Hi, the student team needs a new Mars rover with an arm for the university rover contest. Between contests the lab will use it for its own driving and sampling experiments. We'll build about two a year ourselves, and students have to repair them in the field. The contest allows 50 kg ready to run, and the rover has to fit a 1.2 m cube with the arm folded. Money matters, but this isn't a cheap build: think mid-priced, and spend where it keeps the thing running.

It'll work in desert dust. I want about 0.7 m/s on the flat, 20° slopes, and any one wheel up on a 100 mm stone while all the others stay on the ground. The arm should reach at least 950 mm from its shoulder and lift 3 kg straight ahead at full reach. The rover can be parked on level ground for that. It also has to pick things off the ground 450 mm in front of the wheels, and grip objects up to 90 mm wide. If the power goes, the arm mustn't fall or drop what it holds.

Our chargers are for 25.9 V packs, so everything runs off one of those: 400 W for an hour, and we need to swap the pack without opening the body. Last thing: one red stop button that cuts every drive, in a place people can reach whatever the arm is doing.

# The design

**What the course and the arm ask**

The sum of my group estimates is 47 kg, so I size for 461 N of weight. A 20° slope takes 461 × sin 20° = 158 N, or 2.6 N m at each of six 200 mm wheels. The hardest arm case is 3 kg straight ahead: the payload alone puts 3 × 9.81 × 1.067 = 31 N m on the shoulder. With the arm's own weight I estimate 63 N m there and 31 N m at the elbow, both still to be tested.

**Keeping every wheel down on a 100 mm stone**

Four wheels on a rigid frame lift one off as soon as another climbs. Springs would need 100 mm of travel and would let the body sway under the arm. I choose six wheels on a rocker-bogie, which shares the load without springs.

The bogie's axles are 335 mm apart, so a 100 mm stone tilts it by asin(100/335) = 17.4°. The rocker tilts 5.2° with it, so the bogie needs 12.2° nose up and 22.6° nose down against the rocker. Its stops stand at 20° and 28°. With both bogie wheels of one side raised, the rocker turns 5.2° against the body, and its stops allow 10°.

The two rockers must turn opposite ways. A bar across the deck would do that, but it needs the room between turret and mast and lies open to the arm. Three module 2 mitre gears in a closed, greased case do it inside the body.

Each rocker hangs on a 20 mm shaft of 42CrMo4 with a 12 mm bore. With the whole weight on one side, 461 N acts 192 mm outside the outer bearing: 88.5 N m over a section modulus of 684 mm³, or 129 MPa, which is low for quenched and tempered steel.

**Turning without steering**

Four steered wheels would add four actuators. At 0.65 kg each, like the wheel drives, that is 2.6 kg before brackets, and the rover would stand at 49.6 kg. I skid-steer instead. With evenly shared weight and a side friction of 0.6, the scrub moment is 0.6 × 77 N × 1.47 m = 68 N m. Six wheels on a half track of 0.42 m then need 2.7 N m each.

Each drive gives 4 N m, peak 10, at 80 rpm, which is 0.84 m/s. The gearmotor is 42 mm across, sits on a 58 mm mounting plate and lies inside the leg's end. That sets the leg tube: 63.5 mm outside and 58.5 mm inside, in welded 6061. The wheel cables run inside it too, out of the stones' way. Three 4.5 mm cables bundle to 9.7 mm and pass the rocker shaft's 12 mm bore.

The wheels are printed in PA12 in one piece, with 14 cleats and 20 curved spokes. At twelve a year a mould would not pay.

**An arm that carries its motors inside**

Links of 400, 405 and 262 mm give 1,067 mm of reach. A gearmotor laid across the shoulder would be 152 mm long beside lugs that are 70 mm wide together, and would have to give all 65 N m itself. I lay each motor along its link and turn the corner with a 12:27 bevel set, which adds 2.25:1.

| Axis | Needed | Rated |
|---|---|---|
| Shoulder | 63 N m | 65 N m |
| Elbow | 31 N m | 32 N m |
| Wrist | 7.7 N m from the payload, plus the claw | 16 N m |

At 65 N m the shoulder's teeth carry 65 / 0.0256 m = 2,540 N. It therefore gets module 2.25 and two tapered roller bearings, while elbow and wrist use module 2. The sets are case-hardened and cut to order.

The turret is a hollow spindle in two 6815 bearings, 38 mm apart between centres. The 63 N m puts 1,660 N on each, against a static rating above 10 kN. A 24:96 spur pair turns it between stop pins at ±120°, so the cable beneath winds in a flat spiral and needs no slip ring. The wrist roll does have a small slip ring, so its turning winds no cable.

**A claw that holds without power**

A self-locking M6 screw moves a bronze nut, which swings both fingers. The nut's travel opens the pads from 0 to 101 mm at their middle, and to 92 mm at their inner edges. The expected grip is 90 N. To carry 29.4 N on two pads, friction must reach 29.4 / 180 = 0.16, which rubber should give.

**A body for two a year**

Sawn 20 × 20 profile makes the frame, because slot nuts let students move things later. The lower shell is folded 5052 sheet. The upper is ASA vacuum-formed over one simple tool; a moulded shell would need far dearer tooling. Most other pieces are turned, milled, laser-cut or printed in PA12, so they need no mould. A fan blows filtered air in, so that air leaves through the seams.

**Power and the stop**

The pack holds 25.9 V × 20 Ah = 518 Wh. It lies on a belly tray with keyholes: slacken four screws, slide the tray 14 mm forward, and lower it.

The stop button sits in the rear hatch, where fixed stops keep the arm away from it. Its loop alone feeds the contactor's coil and every brake, so opening it cuts the motor rail and sets the brakes. A latch keeps the rail off until an operator resets it.

The button has to be in reach when the software fails, so the arm's stops are of metal. With a single pin in its gear the turret would turn to ±174° and swing the arm over the hatch. Two pins, 54° to either side, end its turn at ±120°. The button lies 498 mm behind the turret's axis, so the middle of the arm stays 498 × sin 60° = 431 mm to its side.

Against leaning back, the shoulder's lug has a heel that lands on the pedestal when the upper arm stands upright. The elbow is then √(495² + 522²) = 719 mm from the button, while forearm and claw reach 405 + 262 = 667 mm, and the elbow's tubes meet long before it could bend back that far. At the drive's peak of 87 N m the heel presses with 87 / 0.0265 = 3,280 N on 17 × 8 mm, or 24 MPa, which is low for 6061.

**Order of assembly and service**

1. Base frame, differential and electronics shelf.
2. Deck frame with turret and shoulder motor, then the rocker bearings.
3. Lower shell and battery.
4. Legs with their drives and wheels. Each rocker shaft slides into its side gear and is held by a washer pushed on from above.
5. Upper shell and hatch.
6. Arm, from shoulder to claw.

Four screws open the hatch to fuses and boards. A wheel drive comes out of its leg's end once the wheel is off.

**Check against the brief**

- 50 kg: not shown yet. I specify 47 kg, since the groups add up to 17.8 + 13 + 6.2 + 3.5 + 2.8 + 2.3 + 1.4 = 47 kg. These are estimates with 6 % to spare, and the roll brake comes on top. Weigh the first one, brake included, before release; anything over 50 kg must come off.
- 1.2 m cube: met, 1,092 × 950 × 852 mm with the arm folded.
- 0.7 m/s: met, 0.84 m/s at rated wheel speed.
- 20° slope: wheel torque suffices; grip and stability are to be tested.
- 100 mm stone: met in travel; the climb itself is to be tested. The motor housings hang 68 mm above the ground just inside the wheels, so they will touch stones that the body clears. This stays open: if they catch in the test, they need skids.
- Reach of 950 mm: met, 1,067 mm.
- 3 kg straight ahead: to be tested, since the estimates leave only about 3 % to spare at shoulder and elbow. The rover tips about its bogie pivots, so it must be parked for this, and it drives with the arm folded. The drive board keeps the wheel brakes on until the arm is folded. The balance about those pivots at full reach has to be worked out and tested.
- Ground at 450 mm: met. With the upper arm level, the fingertips touch down 400 + √(667² − 474²) = 869 mm from the shoulder, 541 mm ahead of the wheels.
- 90 mm objects: they fit, with 92 mm at the pads' narrowest place. The pads then lean outward by about 20° each, which asks for a friction of tan 20° = 0.36 even before the object's weight is added, so a smooth object may slip out forwards: to be tested. If it slips, the pads must be made to swivel.
- Power loss: turret, shoulder, elbow and wrist have brakes, and the claw locks itself. The wrist roll has no brake, so a lopsided load may turn: missed there. Its made-to-order drive must get a power-off brake; this may lengthen the neck, so the shoulder's 63 N m and the elbow's 31 N m have to be worked out again.
- 25.9 V and 400 W for an hour: met on capacity, 400 of 518 Wh; to be tested.
- Pack swap: met. The loaded tray is 85 mm high and comes out under a floor 162 mm above the ground; four more screws free the pack from its cradle.
- Stop button: met. It cuts every drive, and the turret's pins at ±120° and the shoulder's heel keep the arm clear of it, even when the software fails. The arm loses its reach to the rear for this.
- Dust: felts, O-rings and filtered air are in place; to be tested.
- Two a year and field repair: met for most pieces. The bevel sets and the roll and grip drives are made to order, so one spare of each goes on the first order.
- Cost: not costed, so mid-priced isn't shown. The parts list has to be priced and put to you first.

The model that follows still lacks the roll brake. It must be added, and the wheel lock and the balance tested, before I release the rover to your students.

design.py (build123d, millimetres) builds the pieces and their assembly, and ends with product, the parts list, where each made piece names the folder of its shop programs. Its other words: bodies: what moves as one, the first standing still; joins: how the copies of a body hold; joints: a tree, each at 0 in the pose drawn; stops: copies that meet at the end of a range; loops: pins that close a linkage; couples: gears, screws, belts and cables; rolls: how it runs on the floor; cables: drawn only; order: each copy with the way it comes from, and how far; show: about six seconds of the product at work; along: threaded on before the wire is fixed; yearly: how many are made in a year; spec: the ratings, loads, sizes and flows of such a product; drives: what moves each axis; tools: tool points with their payload. Part 1 of 4:

FILE: design.py
"""Six-wheeled student Mars rover: rocker-bogie running gear, five-axis arm, two-finger claw. x to the rear, z up."""

from collections import defaultdict, namedtuple
from math import acos, asin, atan2, ceil, cos, degrees, hypot, pi, radians, sin, tan

from build123d import *


# ---------------------------------------------------------------- stock and standards
TUBE_D, LEG_BORE, ARM_BORE, SOCKET_D, SPIGOT_D, ARM_SPIGOT = 63.5, 58.5, 59.5, 60, 59.9, 59.94  # 2.5 in tube, bored where a spigot goes in
TUBE_R = TUBE_D / 2
SHEET, TRAY, STRAP, PLATE, THICK_PLATE = 1.52, 1.9, 3.04, 4.76, 6.35
BEND_R, LEAD_IN, TIGHT = 2, 0.5, 0.02  # pressed dowels' holes and bearing seats (N7) are this much under size, bonded dowels' holes as much over
FIXED_JOURNAL, SLIDING_JOURNAL = 20.01, 19.99  # k5 and h6
CORD, GLAND_DEPTH, GLAND_W, GLAND_LAND, MOUTH = 2, 1.7, 2.8, 1.4, (1.6, 20)  # the greased O-rings that hold and seal the caps, squeezed 15 %; their lead-in
PITCH = {3: 0.5, 4: 0.7, 5: 0.8, 6: 1, 12: 1, 22: 1.5}
CLEAR = {3: 3.4, 4: 4.5, 5: 5.5}
BEARINGS = {"6004": (20, 42, 12), "6804": (20, 32, 7), "6904": (20, 37, 9), "NA4902": (15, 28, 13), "3002": (15, 32, 13), "30202": (15, 35, 11.75), "6815": (75, 95, 10)}
BORE_CLIPS = {32: (33.7, 1.2), 35: (37, 1.5), 37: (39, 1.5)}  # DIN 472, by the bore: the groove's diameter, the clip's thickness
SHAFT_D, CLIP_GROOVE_D, CLIP_GROOVE_W, CLIP_T = 20, 19, 1.3, 1.2  # DIN 471
CORNERS, SIXTHS = (45, 135, 225, 315), (30, 90, 150, 210, 270, 330)
SIDES = {"near": -1, "far": 1}

# ---------------------------------------------------------------- wheels
WHEEL_D, WHEEL_W, WHEEL_Y = 200, 106, 369
AXLE_Z = WHEEL_D / 2
AXLES = {"front": -335, "middle": 0, "rear": 385}
DRUM_D, RIM_LIP_D, HUB_RING_D, HOLLOW_D, WHEEL_WALL, LIP = 183, 167, 108, 94, 4, 6
CLEATS, CLEAT_W, SPOKES, SPOKE_T, SPOKE_SWEEP = 14, 11, 20, 3, 20
# The drive, measured outward from the wheel's inner face
MOTOR_FACE, CARRIER_Z, HOUSING_END, CARRIER_END = 6, 12, 40, 44
WHEEL_BEARINGS, SEAL_Z, SEAL_D, HUB_FLANGE_Z, WEB_Z, WEB_T, HUB_CAP_Z = (15.5, 31), 39, 24, 46, 52, 6, 61
HUB_CIRCLE, HUB_PILOT, HUB_BORE, HUB_BORE_Z, HUB_TOP, STUD_L = 50, 30, 14, 34, WEB_Z + WEB_T - 0.5, 12
CARRIER_SCREW_Z, CARRIER_SCREWS = 32, (60, 180, 300)
# Faces of the planetary gearheads: 42 mm with four M4 on 35, pilot 28; the shoulder's 52 mm with four M5 on 40, pilot 32
MOTOR_D, MOTOR_CIRCLE, MOTOR_PILOT, MOTOR_SHAFT = 42, 35, 28, 25
BIG_MOTOR_D, BIG_MOTOR_CIRCLE, BIG_MOTOR_PILOT, SHAFT_HOLE = 52, 40, 32, 24.5
MOTOR_LENGTHS = {"Wheel": 110, "Turret": 122, "Shoulder": 152, "Elbow": 140, "Wrist": 128}
PLUG_R, PLUG_Z, MOTOR_SOCKET = 23.8, (-103, -87), (9, 11, 18)  # a wheel drive's two sockets for a 7 mm plug, back to back; an arm drive's socket block
KEYS = {8: (3, 5.4), 12: (4, 7.8)}  # shaft: width of the key, height of the hub's keyway (DIN 6885)
MOTOR_PLATE_D, MOTOR_PLATE_T, PLATE_CIRCLE, PLATE_SCREWS = 58, 6, 50, (60, 120, 240, 300)
WAY_D, WAY_R = 10, 23.5  # the way past a gearmotor, for the arm's cable and its 9 mm plug

# ---------------------------------------------------------------- legs
PIVOT_X, PIVOT_Z, KNEE_Z = 60, 261, 147
KNEE_X = (AXLES["front"] + AXLES["middle"]) / 2
ROCKER_Y, BOGIE_Y, BOSS_END = 328, 252, 363
CROWN_Y, KNEE_Y, BOGIE_BOSS_Y = 243, 293, (217, 286)
HOUSING_Y = {"Long": BOGIE_BOSS_Y[0], "Short": 263}
HOUSING_PORT_Y = {"Long": BOGIE_Y, "Short": 312}
# All that the shell leaves the bogies under its crease; a wheel on a 100 mm block asks for 5.2 of the rocker, and -22.6 to 12.2 of the bogie.
ROCKER_SWING, BOGIE_RANGE = 10, (-28, 20)
BOGIE_SWING, KNEE_CLOCK = (BOGIE_RANGE[1] - BOGIE_RANGE[0]) / 2, -sum(BOGIE_RANGE) / 2  # the knee boss is welded on turned by this much
STUB, ELBOW_R, ELBOW_ANGLE = 40, 50.8, 75
ARCH_R, ARCH_ANGLE = 570, 24
HEEL_R = 142  # the tightest bend that 6061 bears
EAR, BOSS_FLOOR, PORT_D, CAP_T, CAP_SPIGOT, CAP_EYE, CAP_SEAM = 8, 6, 20, 2, 6, 14, (1, 0.8)
PORT_ANGLES = (90, 270)
FLANGE_D, FLANGE_T, FLANGE_CIRCLE, FLANGE_PILOT, SHAFT_BORE = 58, 6, 40, 24, 12
STOP_R, STOP_PIN, STOP_SLOT, STOP_DEPTH, STOP_ANGLES = 25.5, 5, 5.6, 6, (0, 180)
KNEE_SPAN, WINDOW_W, WINDOW_L, NOTCH_R = 47, 10, 26, TUBE_R + 0.1

# ---------------------------------------------------------------- body
BODY_X, FLOOR_Z = 58, 162
FLOOR, CREASE, DECK = (654, 336), (714, 466), (622, 330)
SHELL_WALL, SHELL_EDGE, CREASE_GAP, NOSE_D = 2.6, 5, 1, 60
# Frame of 20 x 20 profile with 6 mm slots
PROFILE, SLOT_DEPTH, HEAD_ROOM, RAIL_L, RAIL_Y, POST_L = 20, 6.2, 9.5, 600, 140, 203
CROSS_L, CROSS_AT, POST_AT = 2 * RAIL_Y - PROFILE, (-270, -62, 62, 270), (RAIL_L - PROFILE) / 2
LOW_Z = FLOOR_Z + SHEET + PROFILE / 2
HIGH_Z = LOW_Z + PROFILE + POST_L
SILL_Z, DECK_Z = LOW_Z + PROFILE / 2, HIGH_Z + PROFILE / 2 + SHELL_WALL
SIDE_Y, SIDE_W, SIDE_SCREW, NOSE_CIRCLE, NOSE_PILOT = RAIL_Y + PROFILE / 2, 76, 28, 49, 40
NOSE_L = CROWN_Y - FLANGE_T - 1 - SIDE_Y - THICK_PLATE
DECK_SCREWS = [(x, s * RAIL_Y) for x in (-185, -40, 160, 305) for s in (-1, 1)]
FLOOR_SCREWS = [(x, s * RAIL_Y) for x in (-180, -30) for s in (-1, 1)]
SHELF_SCREWS = [(x, s * RAIL_Y) for x in (160, 300) for s in (-1, 1)]
TRAY_SCREWS = [(160, -RAIL_Y), (160, RAIL_Y), (300, -RAIL_Y), (280, RAIL_Y)]  # one is set off, so that the tray fits one way only
MAST_X, MAST, MAST_R, MAST_TOP, COLLAR, COLLAR_H, MAST_WALL = 209, (82, 48), 19, 680, (56, 36), 21, 2.5
MAST_SCREWS, RADIO_SCREWS, MAST_SPIGOT = [(x, y) for x in (-19, 19) for y in (-10, 10)], [(-16, 0), (16, 0)], 36
MAST_PINS, MAST_BUSH_D, MAST_BUSH_H, MAST_BORE, RADIO_SOCKET = (-14, 14), 24, 7, 18, (11.9, 8.4, 14)  # an RJ45 plug passes the bore
# Electrics
BATTERY_X, BATTERY, SOCKET_Z, TRAY_SLIDE, KEYHOLE_D = 230, (140, 200, 76), 43, 14, 11
BLADE, BLADES_AT, DOCK, DOCK_SCREWS, DOCK_TAB = (10, 2, 10), (-7, 7), (36, 30, 20), (-22, 22), (70, 54)  # the socket that the battery slides onto
BATTERY_PAD, PAD_GAP, CLINCH_HOLE = (120, 20, 6), 4, 5.4
CRADLE_H = BATTERY[2] + PAD_GAP
CRADLE_SCREWS = [(x, y) for x in (-45, 45) for y in (-114, 114)]
SHELF_X, SHELF_Z, SHELF, STANDOFF_H, BOARD_T = 235, 250, (200, 244), 8, 1.6
BOARDS = {"Drive board": ((-48, -58), (90, 112)), "Power board": ((53, 68), (84, 96))}
UNITS = {"Contactor": ((-48, 85), (46, 44, 52)), "Shunt regulator": ((-48, 30), (62, 44, 28)), "Converter": ((53, -15), (62, 48, 22)), "Computer": ((53, -82), (70, 66, 34))}
WHEEL_SOCKETS = [(-31, y) for y in (-42, -26, -10, 10, 26, 42)]
DRIVE_SOCKETS = {"power": (24, 47), "shunt": (2, 48), "coil": (38, 33), "link": (38, 16), "logic": (22, -45)}
POWER_SOCKETS = {"supply": (28, 28), "contactor in": (-30, 31), "contactor out": (-30, 16), "wheels": (-30, -2), "arm": (-26, -30), "turret": (-5, -30),
                 "stop": (34, 13), "charge": (35.5, -3), "converter": (35.5, -19), "link": (14, -31), "computer": (14, -41)}
FAN_AT, FAN, FAN_T, FAN_SCREWS = (-70, 50), 60, 25, [(x, y) for x in (-25, 25) for y in (-25, 25)]
PANEL_HOLE, PANEL_PARTS = 22.5, {"Main switch": (70, 52), "Charge socket": (15, 52)}  # IEC 60947 22 mm hole
HATCH_Z, HATCH, HATCH_HOLE, HATCH_SCREWS = 338, (124, 274), (90, 236), [(x, y) for x in (-45, 45) for y in (-128, 128)]
VENT_X, VENT, FILTER_T = -120, (70, 110), 6  # the fan blows filtered air in, so that it leaves by the vent and the seams
POD_X, POD, POD_SCREWS, CAMERA = -190, (44, 56, 27), [(4, -21), (4, 21)], 22
POD_BUSH_X, POD_BUSH_D, POD_BUSH_H = 15, 12, 4

# ---------------------------------------------------------------- differential
CASE, CASE_H, CASE_BORE, COVER_D, COVER_T, COVER_CIRCLE, CASE_SCREW = 101.6, 120, 66, 84, 4, 75, 47.4
CASE_Z = SILL_Z + PLATE
CASE_SCREWS = [(x * CASE_SCREW, y * CASE_SCREW) for x in (-1, 1) for y in (-1, 1)]
BASE_SCREWS = [(x, y) for x in CROSS_AT[1:3] for y in (-55, 55)]
MODULE, MITRE_TEETH, MITRE_FRONT, MITRE_BACK, SHIM = 2, 30, 23, 45, 1
SIDE_FRONT, SIDE_HUB, COLLAR_START, SHIM_D, HEXAGON, HEXAGON_Y = 20.5, 41.7, 39, 26, 17, 38
IDLER_POST_D, GROMMET_D, RETAINER = 16, 26, (15, 29, 1.5, 12.6)  # DIN 6799: groove, outside, thickness, gap

# ---------------------------------------------------------------- turret
TURRET_X, PEDESTAL_D, PEDESTAL_TOP, TURRET_HOLE = -107, 98, 436, 100
# Under the deck
ARM_PLATE_Z = HIGH_Z - PROFILE / 2 - THICK_PLATE
ARM_PLATE_SCREWS = [(x, s * RAIL_Y) for x in (-180, -30) for s in (-1, 1)] + [(PIVOT_X + x, s * 100) for x in CROSS_AT[:2] for s in (-1, 1)]
TURRET_D, TURRET_FLANGE_D, TURRET_FLANGE_T, TURRET_CIRCLE, TURRET_Z = 105, 130, 6, 118, (355, 403)
FELT_BORE, FELT_T, FELT_GAP = 84, 5, 4.2
JOURNAL_END, GEAR_CIRCLE, GEAR_WEB, GEAR_WAY_R = 352, 67.5, 6, 32.3
SPUR_MODULE, SPUR_TEETH, SPUR_FACE, SPUR_THINNING = 1.5, (96, 24), 12, 0.1
SPUR_CENTRES, GEAR_Z, WEB_UNDERSIDE = SPUR_MODULE * sum(SPUR_TEETH) / 2, JOURNAL_END - SPUR_FACE, JOURNAL_END - GEAR_WEB
MOUNT_Z, MOUNT_BEARING_Z, MOUNT_PILOT = GEAR_Z - 3, JOURNAL_END + 2, 32
TURRET_PIN, TURRET_PIN_R, TURRET_PIN_Z = (6, 16), 57.5, 358  # two pins in the gear meet one in the drive's mount
TURRET_PINS_AT = (-54, 54)  # they keep the arm from the stop button in the rear hatch
TURRET_SWING = round(180 - TURRET_PINS_AT[1] - degrees(asin(TURRET_PIN[0] / TURRET_PIN_R)))

# ---------------------------------------------------------------- arm
UPPER_ARM, FOREARM, REACH = 400, 405, 262
UPPER_ANGLE, FORE_ANGLE, CLAW_ANGLE = 120, 255, 231
LUG_Z, LUG_EYE = (6.5, 35), 31
DRIVE_MITRE, DRIVEN_MITRE, MITRE_FILLET, LUG_SKIN = 23, 20, 6.5, 2.5  # the tubes meet at the elbow and are mitred there
# A hinge's two lugs: their radius and the root of their spigots; all further sizes lie inside
Lugs = namedtuple("Lugs", "r base drive_end driven_end module face cup_r crown_back crown_bore dowel_circle boss_r nut_z nose_x nose_d needle tail way_r")
WRIST_LUGS = Lugs(r=32, base=35, drive_end=77, driven_end=41, module=2, face=9, cup_r=29.8, crown_back=23, crown_bore=35, dowel_circle=44,
                  boss_r=19.5, nut_z=21.5, nose_x=17.7, nose_d=28, needle=(22, 30, 13), tail="6804", way_r=WAY_R)
ELBOW_LUGS = WRIST_LUGS._replace(drive_end=105, driven_end=116)  # both spigots reach 34 past the mitres, into the closed tube
# The shoulder's lugs are 7 larger across, to hold the gears and bearings that its torque needs
SHOULDER_LUGS = Lugs(r=35.5, base=38, drive_end=102, driven_end=85, module=2.25, face=10.5, cup_r=33.6, crown_back=27, crown_bore=39, dowel_circle=50,
                     boss_r=22.5, nut_z=20.5, nose_x=19.7, nose_d=32, needle=(25, 37, 17), tail="6904", way_r=29.5)
SHOULDER_Z = PEDESTAL_TOP + SHOULDER_LUGS.base
SHOULDER_HEEL = (18, 35)  # from where to where behind the axis it lands on the pedestal, when the upper arm stands upright
# Inside a hinge
PINION_TEETH, CROWN_TEETH, PINION_NECK, SPACER_WALL = 12, 27, 12, 2
BEVEL_RATIO, TOOTH_SHIFT = CROWN_TEETH / PINION_TEETH, 0.5  # the pinion's teeth are this much thicker, the crown wheel's thinner
AXLE_D, AXLE_SEAT, AXLE_THREAD, AXLE_END, MAGNET_SEAT = 15, 13, 21, 28, 6.1
BOSS_Z, LEDGE_D, BEARING_Z, CUP_W, CONE_W, CONE_SPACER = -6, 24, -4.5, 10, 11, 3
COLLAR_R, COLLAR_Z = 10, -BEARING_Z  # the driven lug's collar is faced on a trial fit, to set the backlash
POCKET_D, POCKET_FLOOR, EXIT_R, SLEEVE_X, SLEEVE_BORE = 36, 3, 17, 82, 52
TUBE_DOWEL, SHOULDER_SCREWS, SHOULDER_DOWEL, SHOULDER_DOWEL_AT = (5, 10), (47, 59), (8, 16), (28, 25)
ENCODER_D, ENCODER_BAY, ENCODER_Z, ENCODER_SCREWS, LEAD_D, LEAD_DEPTH = 57, 57.4, 31, [(-24, 0), (24, 0)], 6, 5  # a JST SH plug passes the lead's hole
GUARD_T, GUARD_Z, SEAL_T, LINER = 1.5, -5.2, 2, (8.2, 6)
ARM_CABLE, WRIST_CABLE = 6, 4

# ---------------------------------------------------------------- claw, measured from the wrist's axis
NECK_END, PALM_BACK, PALM_FRONT, CLAW_T = 65.5, 66, 117.5, 48
PALM_OUTLINE = [(PALM_BACK, 26), (105.5, 50), (PALM_FRONT, 24)]
FINGER_OUTLINE = [(108.2, 51.3), (141, 75), (263, 40), (258, 26), (157, 43), (120.2, 25.3)]
# Inside neck and palm
ROLL_X, ROLL_D, ROLL_L, ROLL_CIRCLE, ROLL_PILOT, SLIP_RING = WRIST_LUGS.driven_end, 56, 22, 48, 20, (7.9, 10, 7)
CLAW_CIRCLE, PALM_PILOT = 31.5, ROLL_PILOT + 0.05  # ISO 9409-1-31.5-4-M5
PALM_FLOOR, GRIP_MOTOR, GRIP_MOTOR_L, GRIP_SCREWS = 71, 41, 20, [(x, y) for x in (-17, 17) for y in (-17, 17)]
FINGER_PIVOT, KNOB_Y, KNOB_D, TONGUE_T, FINGER_SHUT, NUT_OPEN = (104, 32), 11.5, 10, 23.6, 11, 3.4
NUT, NUT_RECESS, SCREW_D, COVER_WALL = (15, 28, 26), 12.5, 6, 2
PAD, PAD_REACH = (26, 6), 138.5  # the pads lie askew in the fingertips, so that they shut flat on each other
CLAW_CAMERA, CLAW_POD, POD_FOOT, LEAD_GROOVE = (14, 18), (31, 19, 17), (43, 24, 2.5), (3.4, 3.5)
FINGER_CORE, FINGER_WALL, POWDER_HOLE = [(124, 58.5), (141.5, 71.5), (239, 43.5), (238, 35), (156, 47.5), (134, 35.5)], 3, 8


# ================================================================ helpers
UP, DOWN = (Align.CENTER, Align.CENTER, Align.MIN), (Align.CENTER, Align.CENTER, Align.MAX)
FLIP, ALONG_X = Rot(180, 0, 0), Rot(0, 90, 0)


def polar(radius, angle):
    return radius * cos(radians(angle)), radius * sin(radians(angle))


def circle_of(d, angles, z=0, turn=Rot()):
    return [Pos(*polar(d / 2, a), z) * turn for a in angles]


def spots(points, z=0, turn=Rot()):
    return [Pos(x, y, z) * turn for x, y in points]


def radial(radius, angle, z):
    return Rot(0, 0, angle) * Pos(radius, 0, z) * ALONG_X


def outline(points, plane=Plane.XY):
    """A closed outline; a third number at a corner is its chamfer."""
    corners = []
    for before, point, after in zip([points[-1], *points], points, [*points[1:], points[0]]):
        here = Vector(*point[:2])
        corners += [here + (Vector(*p[:2]) - here).normalized() * point[2] for p in (before, after)] if len(point) > 2 else [here]
    if sum(a.cross(b).Z for a, b in zip(corners, [*corners[1:], corners[0]])) < 0:
        corners.reverse()
    return plane * Face(Wire.make_polygon(corners))


def section(*points):
    """Half of a round piece, as (radius, z) corners."""
    return outline(points, Plane.XZ)


def hole(d, depth):
    Cylinder(d / 2, depth, align=DOWN, mode=Mode.SUBTRACT)


def tapped(d, depth):
    hole(d, depth)
    hole(d - PITCH[d], depth + 2.5 * PITCH[d])


def countersunk(d, depth):
    """For ISO 10642."""
    hole(CLEAR[d], depth)
    Cone(d / 2, 1.12 * d, 0.62 * d, align=DOWN, mode=Mode.SUBTRACT)


def keyway(d, start, end):
    width, height = KEYS[d]
    with Locations((height / 2, 0, start)):
        Box(height, width, end - start, align=UP, mode=Mode.SUBTRACT)


def clip_groove(z, d):
    """The corners of a circlip's groove in a 20 mm journal, from z upward."""
    return (d / 2, z), (CLIP_GROOVE_D / 2, z), (CLIP_GROOVE_D / 2, z + CLIP_GROOVE_W), (d / 2, z + CLIP_GROOVE_W)


def gland(bore, r, end):
    """The corners of an O-ring's groove in a spigot of radius r, whose end lies at the lowest z."""
    root, low = bore / 2 - GLAND_DEPTH, end + GLAND_LAND
    return (r, end, LEAD_IN), (r, low), (root, low), (root, low + GLAND_W), (r, low + GLAND_W)


def mouth(bore, z, way=1):
    """The corners of the lead-in for an O-ring, from the end face inward; way 1: the bore opens upward."""
    length, angle = MOUTH
    return (bore / 2 + length * tan(radians(angle)), z), (bore / 2, z - way * length)


def reamed(d, depth):
    hole(d, depth)
    hole(round(d - 0.2, 1), depth + 1)


def past_bend(edge, angle, t, r=BEND_R):
    """Where a flange starts. edge: on the sheet's underside, x along the bend, y outward."""
    centre = Pos(0, 0, t + r if angle > 0 else -r)
    return edge * centre * Rot(angle, 0, 0) * centre.inverse()


def fold(edge, width, angle, t, length=0, r=BEND_R):
    """Adds a bend, and a plain flange of that length; gives the flange's far edge."""
    strip = outline([(-width / 2, 0), (width / 2, 0), (width / 2, t), (-width / 2, t)], Plane.XZ).moved(edge)
    axis = Axis((0, 0, t + r if angle > 0 else -r), (1 if angle > 0 else -1, 0, 0)).located(edge)
    add(Solid.revolve(strip, abs(angle), axis))
    start = past_bend(edge, angle, t, r)
    if length:
        with Locations(start * Pos(0, length / 2)):
            Box(width, length, t, align=UP)
    return start * Pos(0, length)


def bearing_seat(size):
    """Its diameter and depth."""
    return BEARINGS[size][1] - TIGHT, BEARINGS[size][2]


def make_ring(bore, d, t):
    with BuildPart() as part:
        Cylinder(d / 2, t, align=UP)
        Cylinder(bore / 2, t, align=UP, mode=Mode.SUBTRACT)
    return part.part


# ================================================================ wheels and their drives
def make_wheel():
    drum, rim, hollow = DRUM_D / 2, DRUM_D / 2 - WHEEL_WALL, HOLLOW_D / 2
    hub, back, gap = hollow + WHEEL_WALL, 3, TUBE_R + 3.25
    with BuildPart() as part:
        revolve(section((drum - 1, 1), (drum, 1), (WHEEL_D / 2, 6), (WHEEL_D / 2, WHEEL_W - 7), (drum, WHEEL_W - 2), (drum - 1, WHEEL_W - 2)))
        with BuildSketch():
            with PolarLocations(drum, CLEATS):
                Rectangle(24, CLEAT_W)
        extrude(amount=WHEEL_W, mode=Mode.INTERSECT)
        revolve(section(
            (gap, 0), (drum, 0, 1), (drum, WHEEL_W, 1.2), (RIM_LIP_D / 2, WHEEL_W, 1.2), (RIM_LIP_D / 2, WHEEL_W - LIP - 1), (rim, WHEEL_W - 2 * LIP),
            (rim, back), (hub, back), (hub, WHEEL_W - 2 * LIP), (HUB_RING_D / 2, WHEEL_W - LIP - 1), (HUB_RING_D / 2, WHEEL_W, 1.2), (hollow, WHEEL_W, 1.2),
            (hollow, WEB_Z + WEB_T), (HUB_PILOT / 2 + 0.15, WEB_Z + WEB_T), (HUB_PILOT / 2 + 0.15, WEB_Z, LEAD_IN), (hollow, WEB_Z), (hollow, back), (gap, back)))
        with BuildSketch(mode=Mode.PRIVATE) as spoke:
            bow = [(hub - 1.5, 0), ((hub + rim) / 2, -SPOKE_SWEEP / 4), (rim + 1.5, -SPOKE_SWEEP)]
            flanks = [[polar(r, a + way * degrees(SPOKE_T * lean / 2 / r)) for (r, a), lean in zip(bow, (1, 1.15, 1.6))] for way in (-1, 1)]
            with BuildLine():
                for flank in flanks:
                    ThreePointArc(*flank)
                for end in (0, 2):
                    Line(flanks[0][end], flanks[1][end])
            make_face()
        with BuildSketch(Plane.XY.offset(back)):
            with PolarLocations(0, SPOKES):
                add(spoke.sketch)
        extrude(amount=WHEEL_W - LIP - back, dir=(0, 0, 1))
        with Locations(circle_of(HUB_CIRCLE, SIXTHS, WEB_Z + WEB_T)):
            hole(CLEAR[4], WEB_T)
    return part.part


def make_hub():
    start, shoulder, top = CARRIER_Z + 1, WHEEL_BEARINGS[1] + BEARINGS["6804"][2], HUB_TOP
    with BuildPart() as part:
        revolve(section(
            (4, start, 0.3), (FIXED_JOURNAL / 2, start, 0.3), *clip_groove(WHEEL_BEARINGS[0] - CLIP_GROOVE_W, FIXED_JOURNAL), (FIXED_JOURNAL / 2, shoulder), (SEAL_D / 2, shoulder, 0.8),
            (SEAL_D / 2, HUB_FLANGE_Z), (30, HUB_FLANGE_Z, LEAD_IN), (30, WEB_Z, LEAD_IN), (HUB_PILOT / 2, WEB_Z), (HUB_PILOT / 2, top, LEAD_IN),
            *mouth(HUB_BORE, top), (HUB_BORE / 2, HUB_BORE_Z), (4, HUB_BORE_Z)))
        keyway(8, start, HUB_BORE_Z)
        with Locations(circle_of(HUB_CIRCLE, SIXTHS, WEB_Z)):
            hole(4, WEB_Z - HUB_FLANGE_Z)
    return part.part


def make_hub_cap(drilled=True):
    """Pushed into the hub; an M4 screw in its middle draws it out."""
    stud, end = HUB_BORE / 2 - 0.05, HUB_TOP - STUD_L
    with BuildPart() as part:
        revolve(section((0, end), *gland(HUB_BORE, stud, end), (stud, HUB_TOP), (12, HUB_TOP), (12, HUB_CAP_Z), (HOLLOW_D / 2 - 0.5, HUB_CAP_Z),
                        (HOLLOW_D / 2 - 0.5, HUB_CAP_Z + CAP_T, LEAD_IN), (0, HUB_CAP_Z + CAP_T)))
        if drilled:
            with Locations((0, 0, HUB_CAP_Z + CAP_T)):
                tapped(4, 8)
    return part.part


def make_carrier():
    seat, width = bearing_seat("6804")
    with BuildPart() as part:
        revolve(section(
            (seat / 2, CARRIER_Z, LEAD_IN), (SPIGOT_D / 2, CARRIER_Z, LEAD_IN), (SPIGOT_D / 2, HOUSING_END), (TUBE_R, HOUSING_END), (TUBE_R, CARRIER_END, LEAD_IN),
            (seat / 2, CARRIER_END, LEAD_IN), (seat / 2, WHEEL_BEARINGS[1]), (14, WHEEL_BEARINGS[1]), (14, WHEEL_BEARINGS[0] + width), (seat / 2, WHEEL_BEARINGS[0] + width)))
        with Locations(circle_of(PLATE_CIRCLE, PLATE_SCREWS, CARRIER_Z, FLIP)):
            tapped(4, 10)
        with Locations([radial(SPIGOT_D / 2, a, CARRIER_SCREW_Z) for a in CARRIER_SCREWS]):
            tapped(4, 8)
    return part.part


def cable_way():
    with BuildSketch(mode=Mode.PRIVATE) as sketch:
        SlotCenterPoint((WAY_R + 2.5, 0), (WAY_R, 0), WAY_D)
    return sketch.sketch


def make_motor_plate():
    with BuildPart() as part:
        revolve(section((MOTOR_PILOT / 2 + 0.02, 0, 0.3), (MOTOR_PLATE_D / 2, 0, LEAD_IN), (MOTOR_PLATE_D / 2, MOTOR_PLATE_T, LEAD_IN), (SHAFT_HOLE / 2, MOTOR_PLATE_T),
                        (SHAFT_HOLE / 2, 2.5), (MOTOR_PILOT / 2 + 0.02, 2.5)))
        with Locations(circle_of(MOTOR_CIRCLE, CORNERS, MOTOR_PLATE_T)):
            countersunk(4, MOTOR_PLATE_T)
        with Locations(circle_of(PLATE_CIRCLE, PLATE_SCREWS, MOTOR_PLATE_T)):
            hole(CLEAR[4], MOTOR_PLATE_T)
        extrude(cable_way(), MOTOR_PLATE_T, mode=Mode.SUBTRACT)
    return part.part


def make_motor_housing(kind):
    start, socket_end = HOUSING_Y[kind] - WHEEL_Y, MOTOR_FACE - 2
    with BuildPart() as part:
        revolve(section(*mouth(LEG_BORE, start, -1)[::-1], (TUBE_R, start), (TUBE_R, HOUSING_END), (SOCKET_D / 2, HOUSING_END, LEAD_IN), (SOCKET_D / 2, socket_end), (LEG_BORE / 2, socket_end - 0.5)))
        with Locations(radial(TUBE_R, 0, HOUSING_PORT_Y[kind] - WHEEL_Y)):
            hole(PORT_D, 8)
        with Locations([radial(TUBE_R, a, CARRIER_SCREW_Z) for a in CARRIER_SCREWS]):
            hole(CLEAR[4], 4)
    return part.part


def make_gearmotor(kind, shaft):
    """Planetary head, flat brushless motor with its brake, and the closed end that holds encoder and driver."""
    d, circle, pilot, screw = (BIG_MOTOR_D, BIG_MOTOR_CIRCLE, BIG_MOTOR_PILOT, 5) if kind == "Shoulder" else (MOTOR_D, MOTOR_CIRCLE, MOTOR_PILOT, 4)
    length, r = MOTOR_LENGTHS[kind], d / 2
    end = 18 - length
    head = end + 46
    with BuildPart() as part:
        revolve(section((0, -length), (r, -length, 1), (r, end), (r - 1, end), (r - 1, head), (r, head), (r, 0, LEAD_IN), (pilot / 2, 0), (pilot / 2, 2, 0.3),
                        (shaft / 2 + 0.05, 2), (shaft / 2 + 0.05, -4), (10.1, -4), (10.1, -12), (0, -12)))
        with Locations(circle_of(circle, CORNERS)):
            hole(screw, 8)
        if kind == "Wheel":
            with BuildSketch(Plane.XY.offset(PLUG_Z[0])):
                SlotCenterPoint((r, 0), (PLUG_R, 0), 7.4)
            extrude(amount=PLUG_Z[1] - PLUG_Z[0])
        elif kind != "Turret":
            with Locations((r + 2, 0, -length + 2)):  # sockets for the next drive and the hinge's encoder
                Box(*MOTOR_SOCKET, align=UP)
    return part.part


def make_motor_shaft(d):
    width, height = KEYS[d]
    with BuildPart() as part:
        revolve(section((0, -11.9), (10, -11.9), (10, -4.1), (d / 2 - 0.01, -4.1), (d / 2 - 0.01, MOTOR_SHAFT, LEAD_IN), (0, MOTOR_SHAFT)))
        with Locations(((height - 0.2) / 2, 0, 8)):
            Box(height - 0.2, width - 0.02, MOTOR_SHAFT - 9, align=UP)
    return part.part


# ================================================================ legs
# A leg is a list of (length or angle, radius): a straight has no radius, and bends turn to the right.
def walk(start, heading, moves):
    """The leg's centre line in its plane."""
    edges, at, way = [], Vector(*start), Vector(*polar(1, heading))
    for size, radius in moves:
        if radius:
            centre = at + way.rotate(Axis.Z, -90) * radius
            edges.append(Edge.make_three_point_arc(*[centre + (at - centre).rotate(Axis.Z, -size * part) for part in (0, 0.5, 1)]))
        else:
            edges.append(Edge.make_line(at, at + way * size))
        at, way = edges[-1] @ 1, edges[-1] % 1
    return edges


def arc_to(start, heading, end):
    chord = Vector(*end) - Vector(*start)
    half = radians(heading) - atan2(chord.Y, chord.X)
    return degrees(2 * half), chord.length / 2 / sin(half)


def heel_to(start, heading, end):
    """A bend of the heel's radius, and the straight from it to the end."""
    reach = Vector(*end) - Vector(*start) - Vector(*polar(HEEL_R, heading - 90))
    last = degrees(atan2(reach.Y, reach.X) - asin(HEEL_R / reach.length))
    return [(heading - last, HEEL_R), ((reach.length ** 2 - HEEL_R ** 2) ** 0.5, None)]


def shortened(move):
    size, radius = move
    return size - (degrees(EAR / radius) if radius else EAR), radius


ELBOW_END = tuple(walk((0, STUB), 90, [(ELBOW_ANGLE, ELBOW_R)])[0] @ 1)[:2]
ARCH_END = tuple(walk((0, 0), 0, [(ARCH_ANGLE, ARCH_R)])[0] @ 1)[:2]
LEGS = {  # start, heading, moves, which ends are notched to a boss; the front leg starts at the knee, the rear at the crown
    "Knee stub": ((0, 0), 90, [(STUB, None)], (True, False)),
    "Weld elbow": ((0, STUB), 90, [(ELBOW_ANGLE, ELBOW_R)], (False, False)),
    "Front leg": (ELBOW_END, 90 - ELBOW_ANGLE, [arc_to(ELBOW_END, 90 - ELBOW_ANGLE, (PIVOT_X - KNEE_X, PIVOT_Z - KNEE_Z))], (False, True)),
    "Rear leg": ((0, 0), 0, [(ARCH_ANGLE, ARCH_R), *heel_to(ARCH_END, -ARCH_ANGLE, (AXLES["rear"] - PIVOT_X, AXLE_Z - PIVOT_Z))], (True, True)),
    "Bogie leg": ((0, 0), 0, [arc_to((0, 0), 0, (AXLES["middle"] - KNEE_X, AXLE_Z - KNEE_Z))], (True, True)),
}


def leg_blank(name):
    """The tube as it is cut and bent: notched ends stop short of the boss's axis."""
    start, heading, moves, (first, last) = LEGS[name]
    moves = list(moves)
    if first:
        skipped = walk(start, heading, [(degrees(EAR / moves[0][1]) if moves[0][1] else EAR, moves[0][1])])[0]
        start, heading = tuple(skipped @ 1)[:2], degrees(atan2((skipped % 1).Y, (skipped % 1).X))
        moves[0] = shortened(moves[0])
    if last:
        moves[-1] = shortened(moves[-1])
    return start, heading, moves


def leg_notches(name):
    edges = walk(*LEGS[name][:3])
    return [point for point, notched in zip((edges[0] @ 0, edges[-1] @ 1), LEGS[name][3]) if notched]


def make_leg(name):
    path = Wire(walk(*leg_blank(name)))
    with BuildPart() as part:
        with BuildSketch(Plane(path @ 0, x_dir=(0, 0, 1), z_dir=path % 0)):
            Circle(TUBE_R)
            Circle(LEG_BORE / 2, mode=Mode.SUBTRACT)
        sweep(path=path)
        for centre in leg_notches(name):
            with Locations(centre):
                Cylinder(NOTCH_R, 2 * TUBE_D, rotation=(0, 0, 90), mode=Mode.SUBTRACT)
    return part.part


def make_pivot_boss(length, port_z):
    """A cup whose floor is screwed to a shaft's flange; cables come in from the legs on both sides."""
    with BuildPart() as part:
        revolve(section((FLANGE_PILOT / 2 + 0.02, 0, LEAD_IN), (TUBE_R, 0, LEAD_IN), (TUBE_R, length), *mouth(LEG_BORE, length), (LEG_BORE / 2, BOSS_FLOOR),
                        (FLANGE_PILOT / 2 + 0.02, BOSS_FLOOR)))
        with Locations(circle_of(FLANGE_CIRCLE, SIXTHS, BOSS_FLOOR)):
            hole(CLEAR[5], BOSS_FLOOR)
        with Locations([radial(TUBE_R, a, port_z) for a in PORT_ANGLES]):
            hole(PORT_D, 8)
    return part.part


def make_crown_boss():
    return make_pivot_boss(BOSS_END - CROWN_Y, ROCKER_Y - CROWN_Y)


def make_bogie_boss():
    return make_pivot_boss(BOGIE_BOSS_Y[1] - BOGIE_BOSS_Y[0], BOGIE_BOSS_Y[1] - BOGIE_Y)


def stop_slot(swing):
    """The two stop pins meet the slots' ends at that swing."""
    half = swing - degrees((STOP_SLOT - STOP_PIN) / 2 / STOP_R)
    with BuildSketch(mode=Mode.PRIVATE) as sketch:
        for middle in STOP_ANGLES:
            SlotArc(Edge.make_three_point_arc(*[polar(STOP_R, middle + a) for a in (-half, 0, half)]), STOP_SLOT)
    return sketch.sketch


def make_knee_boss(allowance=0):
    """allowance: left in the bearings' seats until the rocker is welded."""
    seat, width = bearing_seat("6004")
    length, top, r, lead_in = BOSS_END - KNEE_Y, KNEE_SPAN + width, seat / 2 - allowance, LEAD_IN + allowance
    with BuildPart() as part:
        revolve(section((r, 0, lead_in), (TUBE_R, 0, LEAD_IN), (TUBE_R, length), *mouth(LEG_BORE, length), (LEG_BORE / 2, top), (r, top, lead_in),
                        (r, KNEE_SPAN), (19, KNEE_SPAN), (19, width), (r, width)))
        with Locations(radial(TUBE_R, 0, ROCKER_Y - KNEE_Y)):
            hole(PORT_D, 19)
        extrude(stop_slot(BOGIE_SWING), STOP_DEPTH, dir=(0, 0, 1), mode=Mode.SUBTRACT)
    return part.part


def flanged_shaft(far_seat, groove, end, lead_in=LEAD_IN):
    """Hollow, in two 6004 bearings; z = 0 lies on the boss."""
    seat, r = FLANGE_T + 1, SLIDING_JOURNAL / 2
    relief = seat + BEARINGS["6004"][2] + 1
    revolve(section(
        (SHAFT_BORE / 2, -5, 1), (FLANGE_PILOT / 2, -5, LEAD_IN), (FLANGE_PILOT / 2, 0), (FLANGE_D / 2, 0, LEAD_IN), (FLANGE_D / 2, FLANGE_T, LEAD_IN), (13, FLANGE_T), (13, seat),
        (r, seat), (r, relief), (r - 0.15, relief + 1), (r - 0.15, far_seat - 2), (r, far_seat - 1), *groove, (r, end, lead_in), (SHAFT_BORE / 2, end, 1)))
    with Locations(circle_of(FLANGE_CIRCLE, SIXTHS, FLANGE_T)):
        hole(5, FLANGE_T)
    with Locations(circle_of(2 * STOP_R, STOP_ANGLES, FLANGE_T)):
        hole(STOP_PIN + TIGHT, FLANGE_T)


BOGIE_CLIP_Z = FLANGE_T + 1 + KNEE_SPAN + BEARINGS["6004"][2]
ROCKER_CLIP_Z = CROWN_Y - SIDE_FRONT
ROCKER_END, HEXAGON_Z = ROCKER_CLIP_Z + 4.5, CROWN_Y - HEXAGON_Y - 0.5
WINDOW_Z = ROCKER_Y - BOGIE_BOSS_Y[1] - 4


def cable_window():
    with BuildSketch(Plane((0, 0, WINDOW_Z), x_dir=(0, 0, 1), z_dir=(1, 0, 0)), mode=Mode.PRIVATE) as sketch:
        SlotOverall(WINDOW_L, WINDOW_W)
    return sketch.sketch


def make_bogie_pin():
    with BuildPart() as part:
        flanged_shaft(FLANGE_T + 1 + KNEE_SPAN, clip_groove(BOGIE_CLIP_Z, SLIDING_JOURNAL), BOGIE_CLIP_Z + 3.5)
        extrude(cable_window(), SHAFT_D, dir=(1, 0, 0), mode=Mode.SUBTRACT)
    return part.part


def hexagon(across):
    with BuildSketch(mode=Mode.PRIVATE) as sketch:
        RegularPolygon(across / 2, 6, major_radius=False)
    return sketch.sketch


def make_rocker_shaft(flats=True):
    """Its hexagon passes both bearings, and drives the side gear."""
    r, root, (low, high) = SLIDING_JOURNAL / 2, RETAINER[0] / 2, (ROCKER_CLIP_Z, ROCKER_CLIP_Z + RETAINER[2] + 0.05)
    with BuildPart() as part:
        flanged_shaft(CROWN_Y - MITRE_BACK - SHIM - BEARINGS["6004"][2], ((r, low), (root, low), (root, high), (r, high)), ROCKER_END, 1.8)
        if flats:
            with BuildSketch(Plane.XY.offset(HEXAGON_Z)):
                Circle(SHAFT_D)
                add(hexagon(HEXAGON - 0.05), mode=Mode.SUBTRACT)
            extrude(amount=ROCKER_END - HEXAGON_Z, mode=Mode.SUBTRACT)
    return part.part


def make_port_grommet():
    """Lines a cable's port in a tube about z; the port looks along x."""
    with BuildPart() as part:
        for inner, outer, d in ((LEG_BORE / 2 - 1.5, LEG_BORE / 2, PORT_D + 4), (LEG_BORE / 2, TUBE_R, PORT_D), (TUBE_R, TUBE_R + 1.5, PORT_D + 4)):
            with BuildPart():
                add(Pos(0, 0, -d) * make_ring(2 * inner, 2 * outer, 2 * d))
                Cylinder(d / 2, TUBE_D, rotation=(0, 90, 0), align=UP, mode=Mode.INTERSECT)
        with Locations(radial(TUBE_D, 0, 0)):
            hole(PORT_D - 4, TUBE_D)
    return part.part


def make_cap(eye=0):
    """Pushed into a tube's end; a blade in the seam lifts it out."""
    spigot, (depth, gap) = LEG_BORE / 2 - 0.15, CAP_SEAM
    with BuildPart() as part:
        middle = [(0, -1.5), (0, -CAP_SPIGOT)] if eye else [(0, CAP_T), (0, 0), (spigot - 4, 0), (spigot - 4, -CAP_SPIGOT)]
        revolve(section(*middle, *gland(LEG_BORE, spigot, -CAP_SPIGOT), (spigot, 0), (TUBE_R - depth, 0), (TUBE_R - depth, gap), (TUBE_R, gap), (TUBE_R, CAP_T, LEAD_IN),
                        *([(eye / 2, CAP_T, LEAD_IN), (eye / 2, -1.5)] if eye else [])))
    return part.part


def make_end_cap():
    return make_cap()


def make_pivot_cap():
    return make_cap(CAP_EYE)


# ================================================================ gears and differential
def half_tooth(r, module, pitch_r, press, thicker):
    """Half the angle that an involute tooth takes at that radius."""
    roll = acos(min(pitch_r * cos(press) / r, 1))
    return (pi * module / 2 + thicker) / (2 * pitch_r) + tan(press) - press - tan(roll) + roll


def bevel_teeth(module, teeth, mate, face, thicker=0):
    """Straight teeth of 25 degrees, the first on +x, the cone's apex at the origin; and the root cone's radius and height at the heel."""
    cone, press, radius = atan2(teeth, mate), radians(25), module * teeth / 2
    pitch_r = radius / cos(cone)
    base_r, root_r, tip_r = pitch_r * cos(press), pitch_r - 1.25 * module, pitch_r + module
    heel = Plane((radius, 0, module * mate / 2), x_dir=(cos(cone), 0, -sin(cone)), z_dir=(sin(cone), 0, cos(cone)))

    def flank(r, way):
        half = half_tooth(r, module, pitch_r, press, thicker - 0.12)
        return heel.from_local_coords((r * cos(half) - pitch_r, way * max(r, base_r) * sin(half)))

    low, sections = max(base_r, root_r), []
    for size in (1, 1 - face / hypot(radius, module * mate / 2)):
        left, right = [[flank(r, way) * size for r in (root_r - 0.4, low, (low + tip_r) / 2, tip_r)] for way in (1, -1)]
        sections.append(Wire([Edge.make_line(*left[:2]), Edge.make_three_point_arc(*left[1:]), Edge.make_line(left[3], right[3]),
                              Edge.make_three_point_arc(*right[:0:-1]), Edge.make_line(right[1], right[0]), Edge.make_line(right[0], left[0])]))
    root = heel.from_local_coords((root_r - pitch_r, 0)) * 1.015
    return Solid.make_loft(sections, ruled=True), (root.X, root.Z)


def spur_gaps(teeth):
    """The gaps between hobbed teeth of 20 degrees; the first tooth lies on +x."""
    press, pitch_r = radians(20), SPUR_MODULE * teeth / 2
    root_r, low, high = pitch_r - 1.25 * SPUR_MODULE, max(pitch_r * cos(press), pitch_r - 0.95 * SPUR_MODULE), pitch_r + 1.2 * SPUR_MODULE
    radii = low, (low + high) / 2, high
    halves = [180 / teeth - degrees(half_tooth(r, SPUR_MODULE, pitch_r, press, -SPUR_THINNING)) for r in radii]
    with BuildSketch(mode=Mode.PRIVATE) as gap:
        with BuildLine():
            left, right = [[polar(r, way * half) for r, half in zip(radii, halves)] for way in (1, -1)]
            ThreePointArc(*left)
            ThreePointArc(*right)
            ThreePointArc(left[0], (root_r, 0), right[0])
            Line(left[2], right[2])
        make_face()
    with BuildSketch(mode=Mode.PRIVATE) as sketch:
        with PolarLocations(0, teeth, 180 / teeth):
            add(gap.sketch)
    return sketch.sketch


def mitre_gear(front, back):
    """front, back: the corners from the bore to the teeth, and from the hub back to the bore."""
    tooth, (root_r, root_z) = bevel_teeth(MODULE, MITRE_TEETH, MITRE_TEETH, 11)
    revolve(section(*front, (root_r * MITRE_FRONT / root_z, MITRE_FRONT), (root_r, root_z), (root_r - 3, root_z + 3), (back[0][0], root_z + 3), *back))
    with PolarLocations(0, MITRE_TEETH):
        add(tooth)


def make_mitre_gear():
    with BuildPart() as part:
        mitre_gear([(SHAFT_D / 2, MITRE_FRONT, 0.3)], [(18, MITRE_BACK, LEAD_IN), (SHAFT_D / 2, MITRE_BACK, LEAD_IN)])
    return part.part


def make_side_gear():
    """Its hub lies in the cover's collar, and the shim in its back, until the rocker's shaft comes in."""
    bore, rim, recess = HEXAGON / 2 - 1, MITRE_BACK + 0.6 * SHIM, SHIM_D / 2 + 0.1
    with BuildPart() as part:
        mitre_gear([(bore, SIDE_FRONT), (15, SIDE_FRONT, LEAD_IN), (15, MITRE_FRONT)],
                   [(SIDE_HUB / 2, rim, LEAD_IN), (recess, rim), (recess, MITRE_BACK), (SHAFT_D / 2, MITRE_BACK, LEAD_IN), (SHAFT_D / 2, HEXAGON_Y), (bore, HEXAGON_Y)])
        extrude(hexagon(HEXAGON), HEXAGON_Y, mode=Mode.SUBTRACT)
    return part.part


def make_crown_wheel(lugs):
    tooth, (root_r, root_z) = bevel_teeth(lugs.module, CROWN_TEETH, PINION_TEETH, lugs.face, -TOOTH_SHIFT)
    bore = lugs.crown_bore / 2 + 0.03
    with BuildPart() as part:
        revolve(section((bore, root_z * bore / root_r), (root_r, root_z), (root_r, lugs.crown_back, LEAD_IN), (bore, lugs.crown_back, 0.8)))
        with PolarLocations(0, CROWN_TEETH):
            add(tooth)
        with Locations(circle_of(lugs.dowel_circle, CORNERS, lugs.crown_back)):
            hole(4 + TIGHT, 5.5)
    return part.part


def motor_x(lugs):
    """The gearhead's face, from the hinge's axis; the shoulder's hangs under the turret's gear."""
    return SHOULDER_Z - WEB_UNDERSIDE if lugs is SHOULDER_LUGS else lugs.drive_end + MOTOR_PLATE_T


def tail_x(lugs):
    """Where the pinion's tail bearing begins and ends; a motor plate holds it, or the shoulder's circlip."""
    end = lugs.drive_end - 5 * (lugs is SHOULDER_LUGS)
    return end - BEARINGS[lugs.tail][2], end


def make_pinion_shaft(lugs):
    """The needles run on its ground shank; the collar behind the neck shuts the bore against dust."""
    tooth, (root_r, root_z) = bevel_teeth(lugs.module, PINION_TEETH, CROWN_TEETH, lugs.face, TOOTH_SHIFT)
    (start, stop), end, socket_z = tail_x(lugs), motor_x(lugs) - MOTOR_PLATE_T - (lugs is SHOULDER_LUGS), motor_x(lugs) - MOTOR_SHAFT - 1
    toe, neck, collar, race, seat = lugs.nose_x + 1.5, PINION_NECK / 2, lugs.nose_d / 2 - 0.3, lugs.needle[0] / 2, FIXED_JOURNAL / 2
    tail = [(seat, stop), (seat - 0.1, stop + 0.5), (seat - 0.1, end, LEAD_IN)] if end > stop else [(seat, end, LEAD_IN)]
    with BuildPart() as part:
        revolve(section((0, toe), (root_r * toe / root_z, toe), (root_r, root_z), (neck, root_z, 0.3), (neck, lugs.r + 1, 0.3), (collar, lugs.r + 1), (collar, lugs.base + 0.5),
                        (race, lugs.base + 0.5), (race, start, 0.3), (seat, start), *tail, (6, end, LEAD_IN), (6, socket_z), (0, socket_z)))
        with PolarLocations(0, PINION_TEETH):
            add(tooth)
        keyway(12, socket_z, end)
    return part.part


def make_gear_case():
    with BuildPart() as part:
        with BuildSketch():
            Rectangle(CASE, CASE)
            Rectangle(CASE - 2 * THICK_PLATE, CASE - 2 * THICK_PLATE, mode=Mode.SUBTRACT)
        extrude(amount=CASE_H)
        for wall in [radial(CASE / 2, a, PIVOT_Z - CASE_Z) for a in (0, 90, 270)]:
            with Locations(wall):
                hole(CASE_BORE, THICK_PLATE + 1)
                with Locations(circle_of(COVER_CIRCLE, CORNERS)):
                    hole(4, THICK_PLATE + 1)
        with Locations(spots(CASE_SCREWS, CASE_H) + spots(CASE_SCREWS, 0, FLIP)):
            tapped(4, 10)
    return part.part


def case_flange(start):
    """The corners of a cover's spigot and flange, measured from the gears' apex."""
    spigot = CASE_BORE / 2 - 0.02
    return (spigot, start, LEAD_IN), (spigot, CASE / 2), (COVER_D / 2, CASE / 2), (COVER_D / 2, CASE / 2 + COVER_T, LEAD_IN)


def make_bearing_cover():
    seat, width = bearing_seat("6004")
    start, collar = MITRE_BACK + SHIM, SIDE_HUB / 2 + 0.25
    with BuildPart() as part:
        revolve(section((collar, COLLAR_START, LEAD_IN), *case_flange(COLLAR_START), (26, CASE / 2 + COVER_T), (26, start + width + 3, 1), (15, start + width + 3, LEAD_IN),
                        (15, start + width), (seat / 2, start + width), (seat / 2, start), (collar, start - 0.3)))
        with Locations(circle_of(COVER_CIRCLE, CORNERS, CASE / 2 + COVER_T)):
            hole(CLEAR[4], COVER_T)
    return part.part


def make_idler_post():
    start, r = MITRE_BACK + 2, IDLER_POST_D / 2 - 0.02
    with BuildPart() as part:
        revolve(section((0, MITRE_FRONT), (r, MITRE_FRONT, 1), (r, start), *case_flange(start), (0, CASE / 2 + COVER_T)))
        with Locations(circle_of(COVER_CIRCLE, CORNERS, CASE / 2 + COVER_T)):
            hole(CLEAR[4], COVER_T)
    return part.part


def make_idler_bush():
    r = SHAFT_D / 2 + TIGHT  # s7
    with BuildPart() as part:
        revolve(section((IDLER_POST_D / 2, MITRE_BACK - 20), (r, MITRE_BACK - 20, LEAD_IN), (r, MITRE_BACK), (12, MITRE_BACK), (12, MITRE_BACK + 2),
                        (IDLER_POST_D / 2, MITRE_BACK + 2, LEAD_IN)))
    return part.part


def make_case_base():
    with BuildPart() as part:
        with BuildSketch():
            RectangleRounded(2 * CROSS_AT[2] + PROFILE, 130, 6)
        extrude(amount=PLATE)
        with Locations(spots(CASE_SCREWS, PLATE)):
            hole(CLEAR[4], PLATE)
        with Locations(spots(BASE_SCREWS, PLATE)):
            hole(CLEAR[5], PLATE)
    return part.part


def make_case_lid():
    with BuildPart() as part:
        with BuildSketch():
            RectangleRounded(CASE + 1, CASE + 6, 2)
            Circle(GROMMET_D / 2, mode=Mode.SUBTRACT)
        extrude(amount=TRAY)
        with Locations(spots(CASE_SCREWS, TRAY)):
            hole(CLEAR[4], TRAY)
    return part.part


def make_grommet():
    r = GROMMET_D / 2
    with BuildPart() as part:
        revolve(section((r - 3, -2, 0.8), (r + 1, -2, 0.8), (r + 1, 0), (r, 0), (r, TRAY), (r + 3, TRAY), (r + 3, TRAY + 2, 0.8), (r - 3, TRAY + 2, 0.8)))
    return part.part


# ================================================================ frame
def profile_section():
    slot = [(3.1, 10.5), (3.1, 8.2), (5.5, 8.2), (5.5, 6.5), (2.8, PROFILE / 2 - SLOT_DEPTH)]
    with BuildSketch(mode=Mode.PRIVATE) as sketch:
        RectangleRounded(PROFILE, PROFILE, 1)
        with PolarLocations(0, 4):
            Polygon(*slot[::-1], *[(-x, y) for x, y in slot], align=None, mode=Mode.SUBTRACT)
        Circle(2.1, mode=Mode.SUBTRACT)
    return sketch.sketch

def make_long_rail():
    with BuildPart() as part:
        extrude(Plane.YZ * profile_section(), RAIL_L / 2, both=True)
        with Locations([Pos(x, -PROFILE / 2) * Rot(90, 0, 0) for x in CROSS_AT] + [Pos(x, 0, -PROFILE / 2) * FLIP for x in (-POST_AT, POST_AT)]):
            hole(CLEAR[5], PROFILE)
            hole(HEAD_ROOM, SLOT_DEPTH)
    return part.part


def make_strut(length):
    with BuildPart() as part:
        extrude(Plane.YZ * profile_section(), length / 2, both=True)
        with Locations([Rot(0, 0, a) * Pos(length / 2, 0) * ALONG_X for a in (0, 180)]):
            hole(5, 14)
    return part.part


def make_slot_nut(d):
    """z = 0 is the profile's face, x runs along the slot."""
    half = [(2.9, -0.6), (2.9, -1.8), (5.2, -1.8), (5.2, -3.3), (3.3, -5.2)]
    with BuildPart() as part:
        extrude(outline(half + [(-y, z) for y, z in half[::-1]], Plane.YZ), 5, both=True)
        hole(d, SLOT_DEPTH)
    return part.part


SIDE_SCREWS = [(z - PIVOT_Z, y) for z in (LOW_Z, HIGH_Z) for y in (-SIDE_SCREW, SIDE_SCREW)]


def make_side_plate():
    """x runs upward from the rocker's axis."""
    low, high = LOW_Z - PIVOT_Z - 7, HIGH_Z - PIVOT_Z + 7
    with BuildPart() as part:
        with BuildSketch():
            with Locations(((low + high) / 2, 0)):
                RectangleRounded(high - low, SIDE_W, 6)
            Circle(NOSE_PILOT / 2 + 0.15, mode=Mode.SUBTRACT)
        extrude(amount=THICK_PLATE)
        with Locations(spots(SIDE_SCREWS, THICK_PLATE) + circle_of(NOSE_CIRCLE, CORNERS, THICK_PLATE)):
            hole(CLEAR[5], THICK_PLATE)
    return part.part


def make_rocker_housing():
    seat, width = bearing_seat("6004")
    r, waist = NOSE_D / 2, 22
    with BuildPart() as part:
        revolve(section((18, -4), (NOSE_PILOT / 2, -4, LEAD_IN), (NOSE_PILOT / 2, 0), (r, 0, LEAD_IN), (r, 16), (waist, 16), (waist, 46), (r, 46), (r, NOSE_L, LEAD_IN),
                        (seat / 2, NOSE_L, LEAD_IN), (seat / 2, NOSE_L - width), (18, NOSE_L - width)))
        with Locations(circle_of(NOSE_CIRCLE, CORNERS, 0, FLIP)):
            tapped(5, 11.5)
        extrude(Pos(0, 0, NOSE_L) * stop_slot(ROCKER_SWING), STOP_DEPTH, dir=(0, 0, -1), mode=Mode.SUBTRACT)
    return part.part


# ================================================================ shells and mast
UPPER_H = DECK_Z - PIVOT_Z
REAR_LEAN = degrees(atan2((CREASE[0] - DECK[0]) / 2, UPPER_H))
HATCH_AT = Pos(CREASE[0] / 2 - (HATCH_Z - PIVOT_Z) * tan(radians(REAR_LEAN)), 0, HATCH_Z - PIVOT_Z) * Rot(0, 90 - REAR_LEAN, 0)


def make_hood(wall=0, skirt=0):
    """The upper shell's outside, or with wall its inside, from the crease up."""
    with BuildPart() as part:
        for z in (-skirt, UPPER_H - wall):
            with BuildSketch(Plane.XY.offset(z)):
                Rectangle(*[low + (high - low) * z / UPPER_H - 2 * wall * hypot(1, (low - high) / 2 / UPPER_H) for low, high in zip(CREASE, DECK)])
        loft(ruled=True)
        fillet([edge for edge in part.edges() if edge.center().Z > 1], SHELL_EDGE + SHELL_WALL - wall)
    return part.part


def hatch_opening():
    with BuildSketch(Plane((DECK[0] / 2, 0, HATCH_Z - PIVOT_Z), x_dir=(0, 0, 1), z_dir=(1, 0, 0)), mode=Mode.PRIVATE) as sketch:
        RectangleRounded(*HATCH_HOLE, 10)
    return sketch.sketch


def make_upper_shell():
    with BuildPart() as part:
        add(make_hood())
        add(make_hood(SHELL_WALL, 5), mode=Mode.SUBTRACT)
        with Locations((PIVOT_X - BODY_X, 0)):
            Cylinder(NOSE_D / 2 + 1, 2 * CREASE[1], rotation=(90, 0, 0), mode=Mode.SUBTRACT)
        with Locations((-BODY_X, 0, UPPER_H)):
            with Locations((TURRET_X, 0)):
                hole(TURRET_HOLE, SHELL_WALL + 1)
            with Locations((MAST_X, 0)):
                hole(MAST_BUSH_D, SHELL_WALL + 1)
            with Locations(DECK_SCREWS + [(MAST_X + x, y) for x, y in MAST_SCREWS]):
                hole(5, SHELL_WALL + 1)
        extrude(hatch_opening(), CREASE[0], dir=(1, 0, 0), mode=Mode.SUBTRACT)
        with Locations([HATCH_AT * place for place in spots(HATCH_SCREWS, 1)]):
            hole(CLEAR[4], SHELL_WALL + 2)
    return part.part


def make_hatch():
    """Covers the way to fuses, boards and computer, and carries the stop button"""
    with BuildPart() as part:
        with BuildSketch():
            RectangleRounded(*HATCH, 10)
            Circle(PANEL_HOLE / 2, mode=Mode.SUBTRACT)
            with Locations(HATCH_SCREWS):
                Circle(CLEAR[4] / 2, mode=Mode.SUBTRACT)
        extrude(amount=SHEET)
    return part.part


def make_hatch_frame():
    with BuildPart() as part:
        with BuildSketch():
            RectangleRounded(*HATCH, 10)
            RectangleRounded(HATCH_HOLE[0] + 8, HATCH_HOLE[1] + 2, 10, mode=Mode.SUBTRACT)
            with Locations(HATCH_SCREWS):
                Circle(CLINCH_HOLE / 2, mode=Mode.SUBTRACT)
        extrude(amount=TRAY)
    return part.part


LOWER_H = PIVOT_Z - FLOOR_Z
WALL_ANGLES = [degrees(atan2(LOWER_H, (high - low) / 2)) for low, high in zip(FLOOR, CREASE)]  # ends, sides
SETBACKS = [(BEND_R + SHEET) * tan(radians(a / 2)) for a in WALL_ANGLES]


def floor_edge(turn):
    """turn 0: the far side, 90: the front, 180: the near side, 270: the rear."""
    k = turn % 180 == 0
    return Rot(0, 0, turn) * Pos(0, FLOOR[k] / 2 - SETBACKS[k])


REAR_WALL = past_bend(floor_edge(270), WALL_ANGLES[0], SHEET)
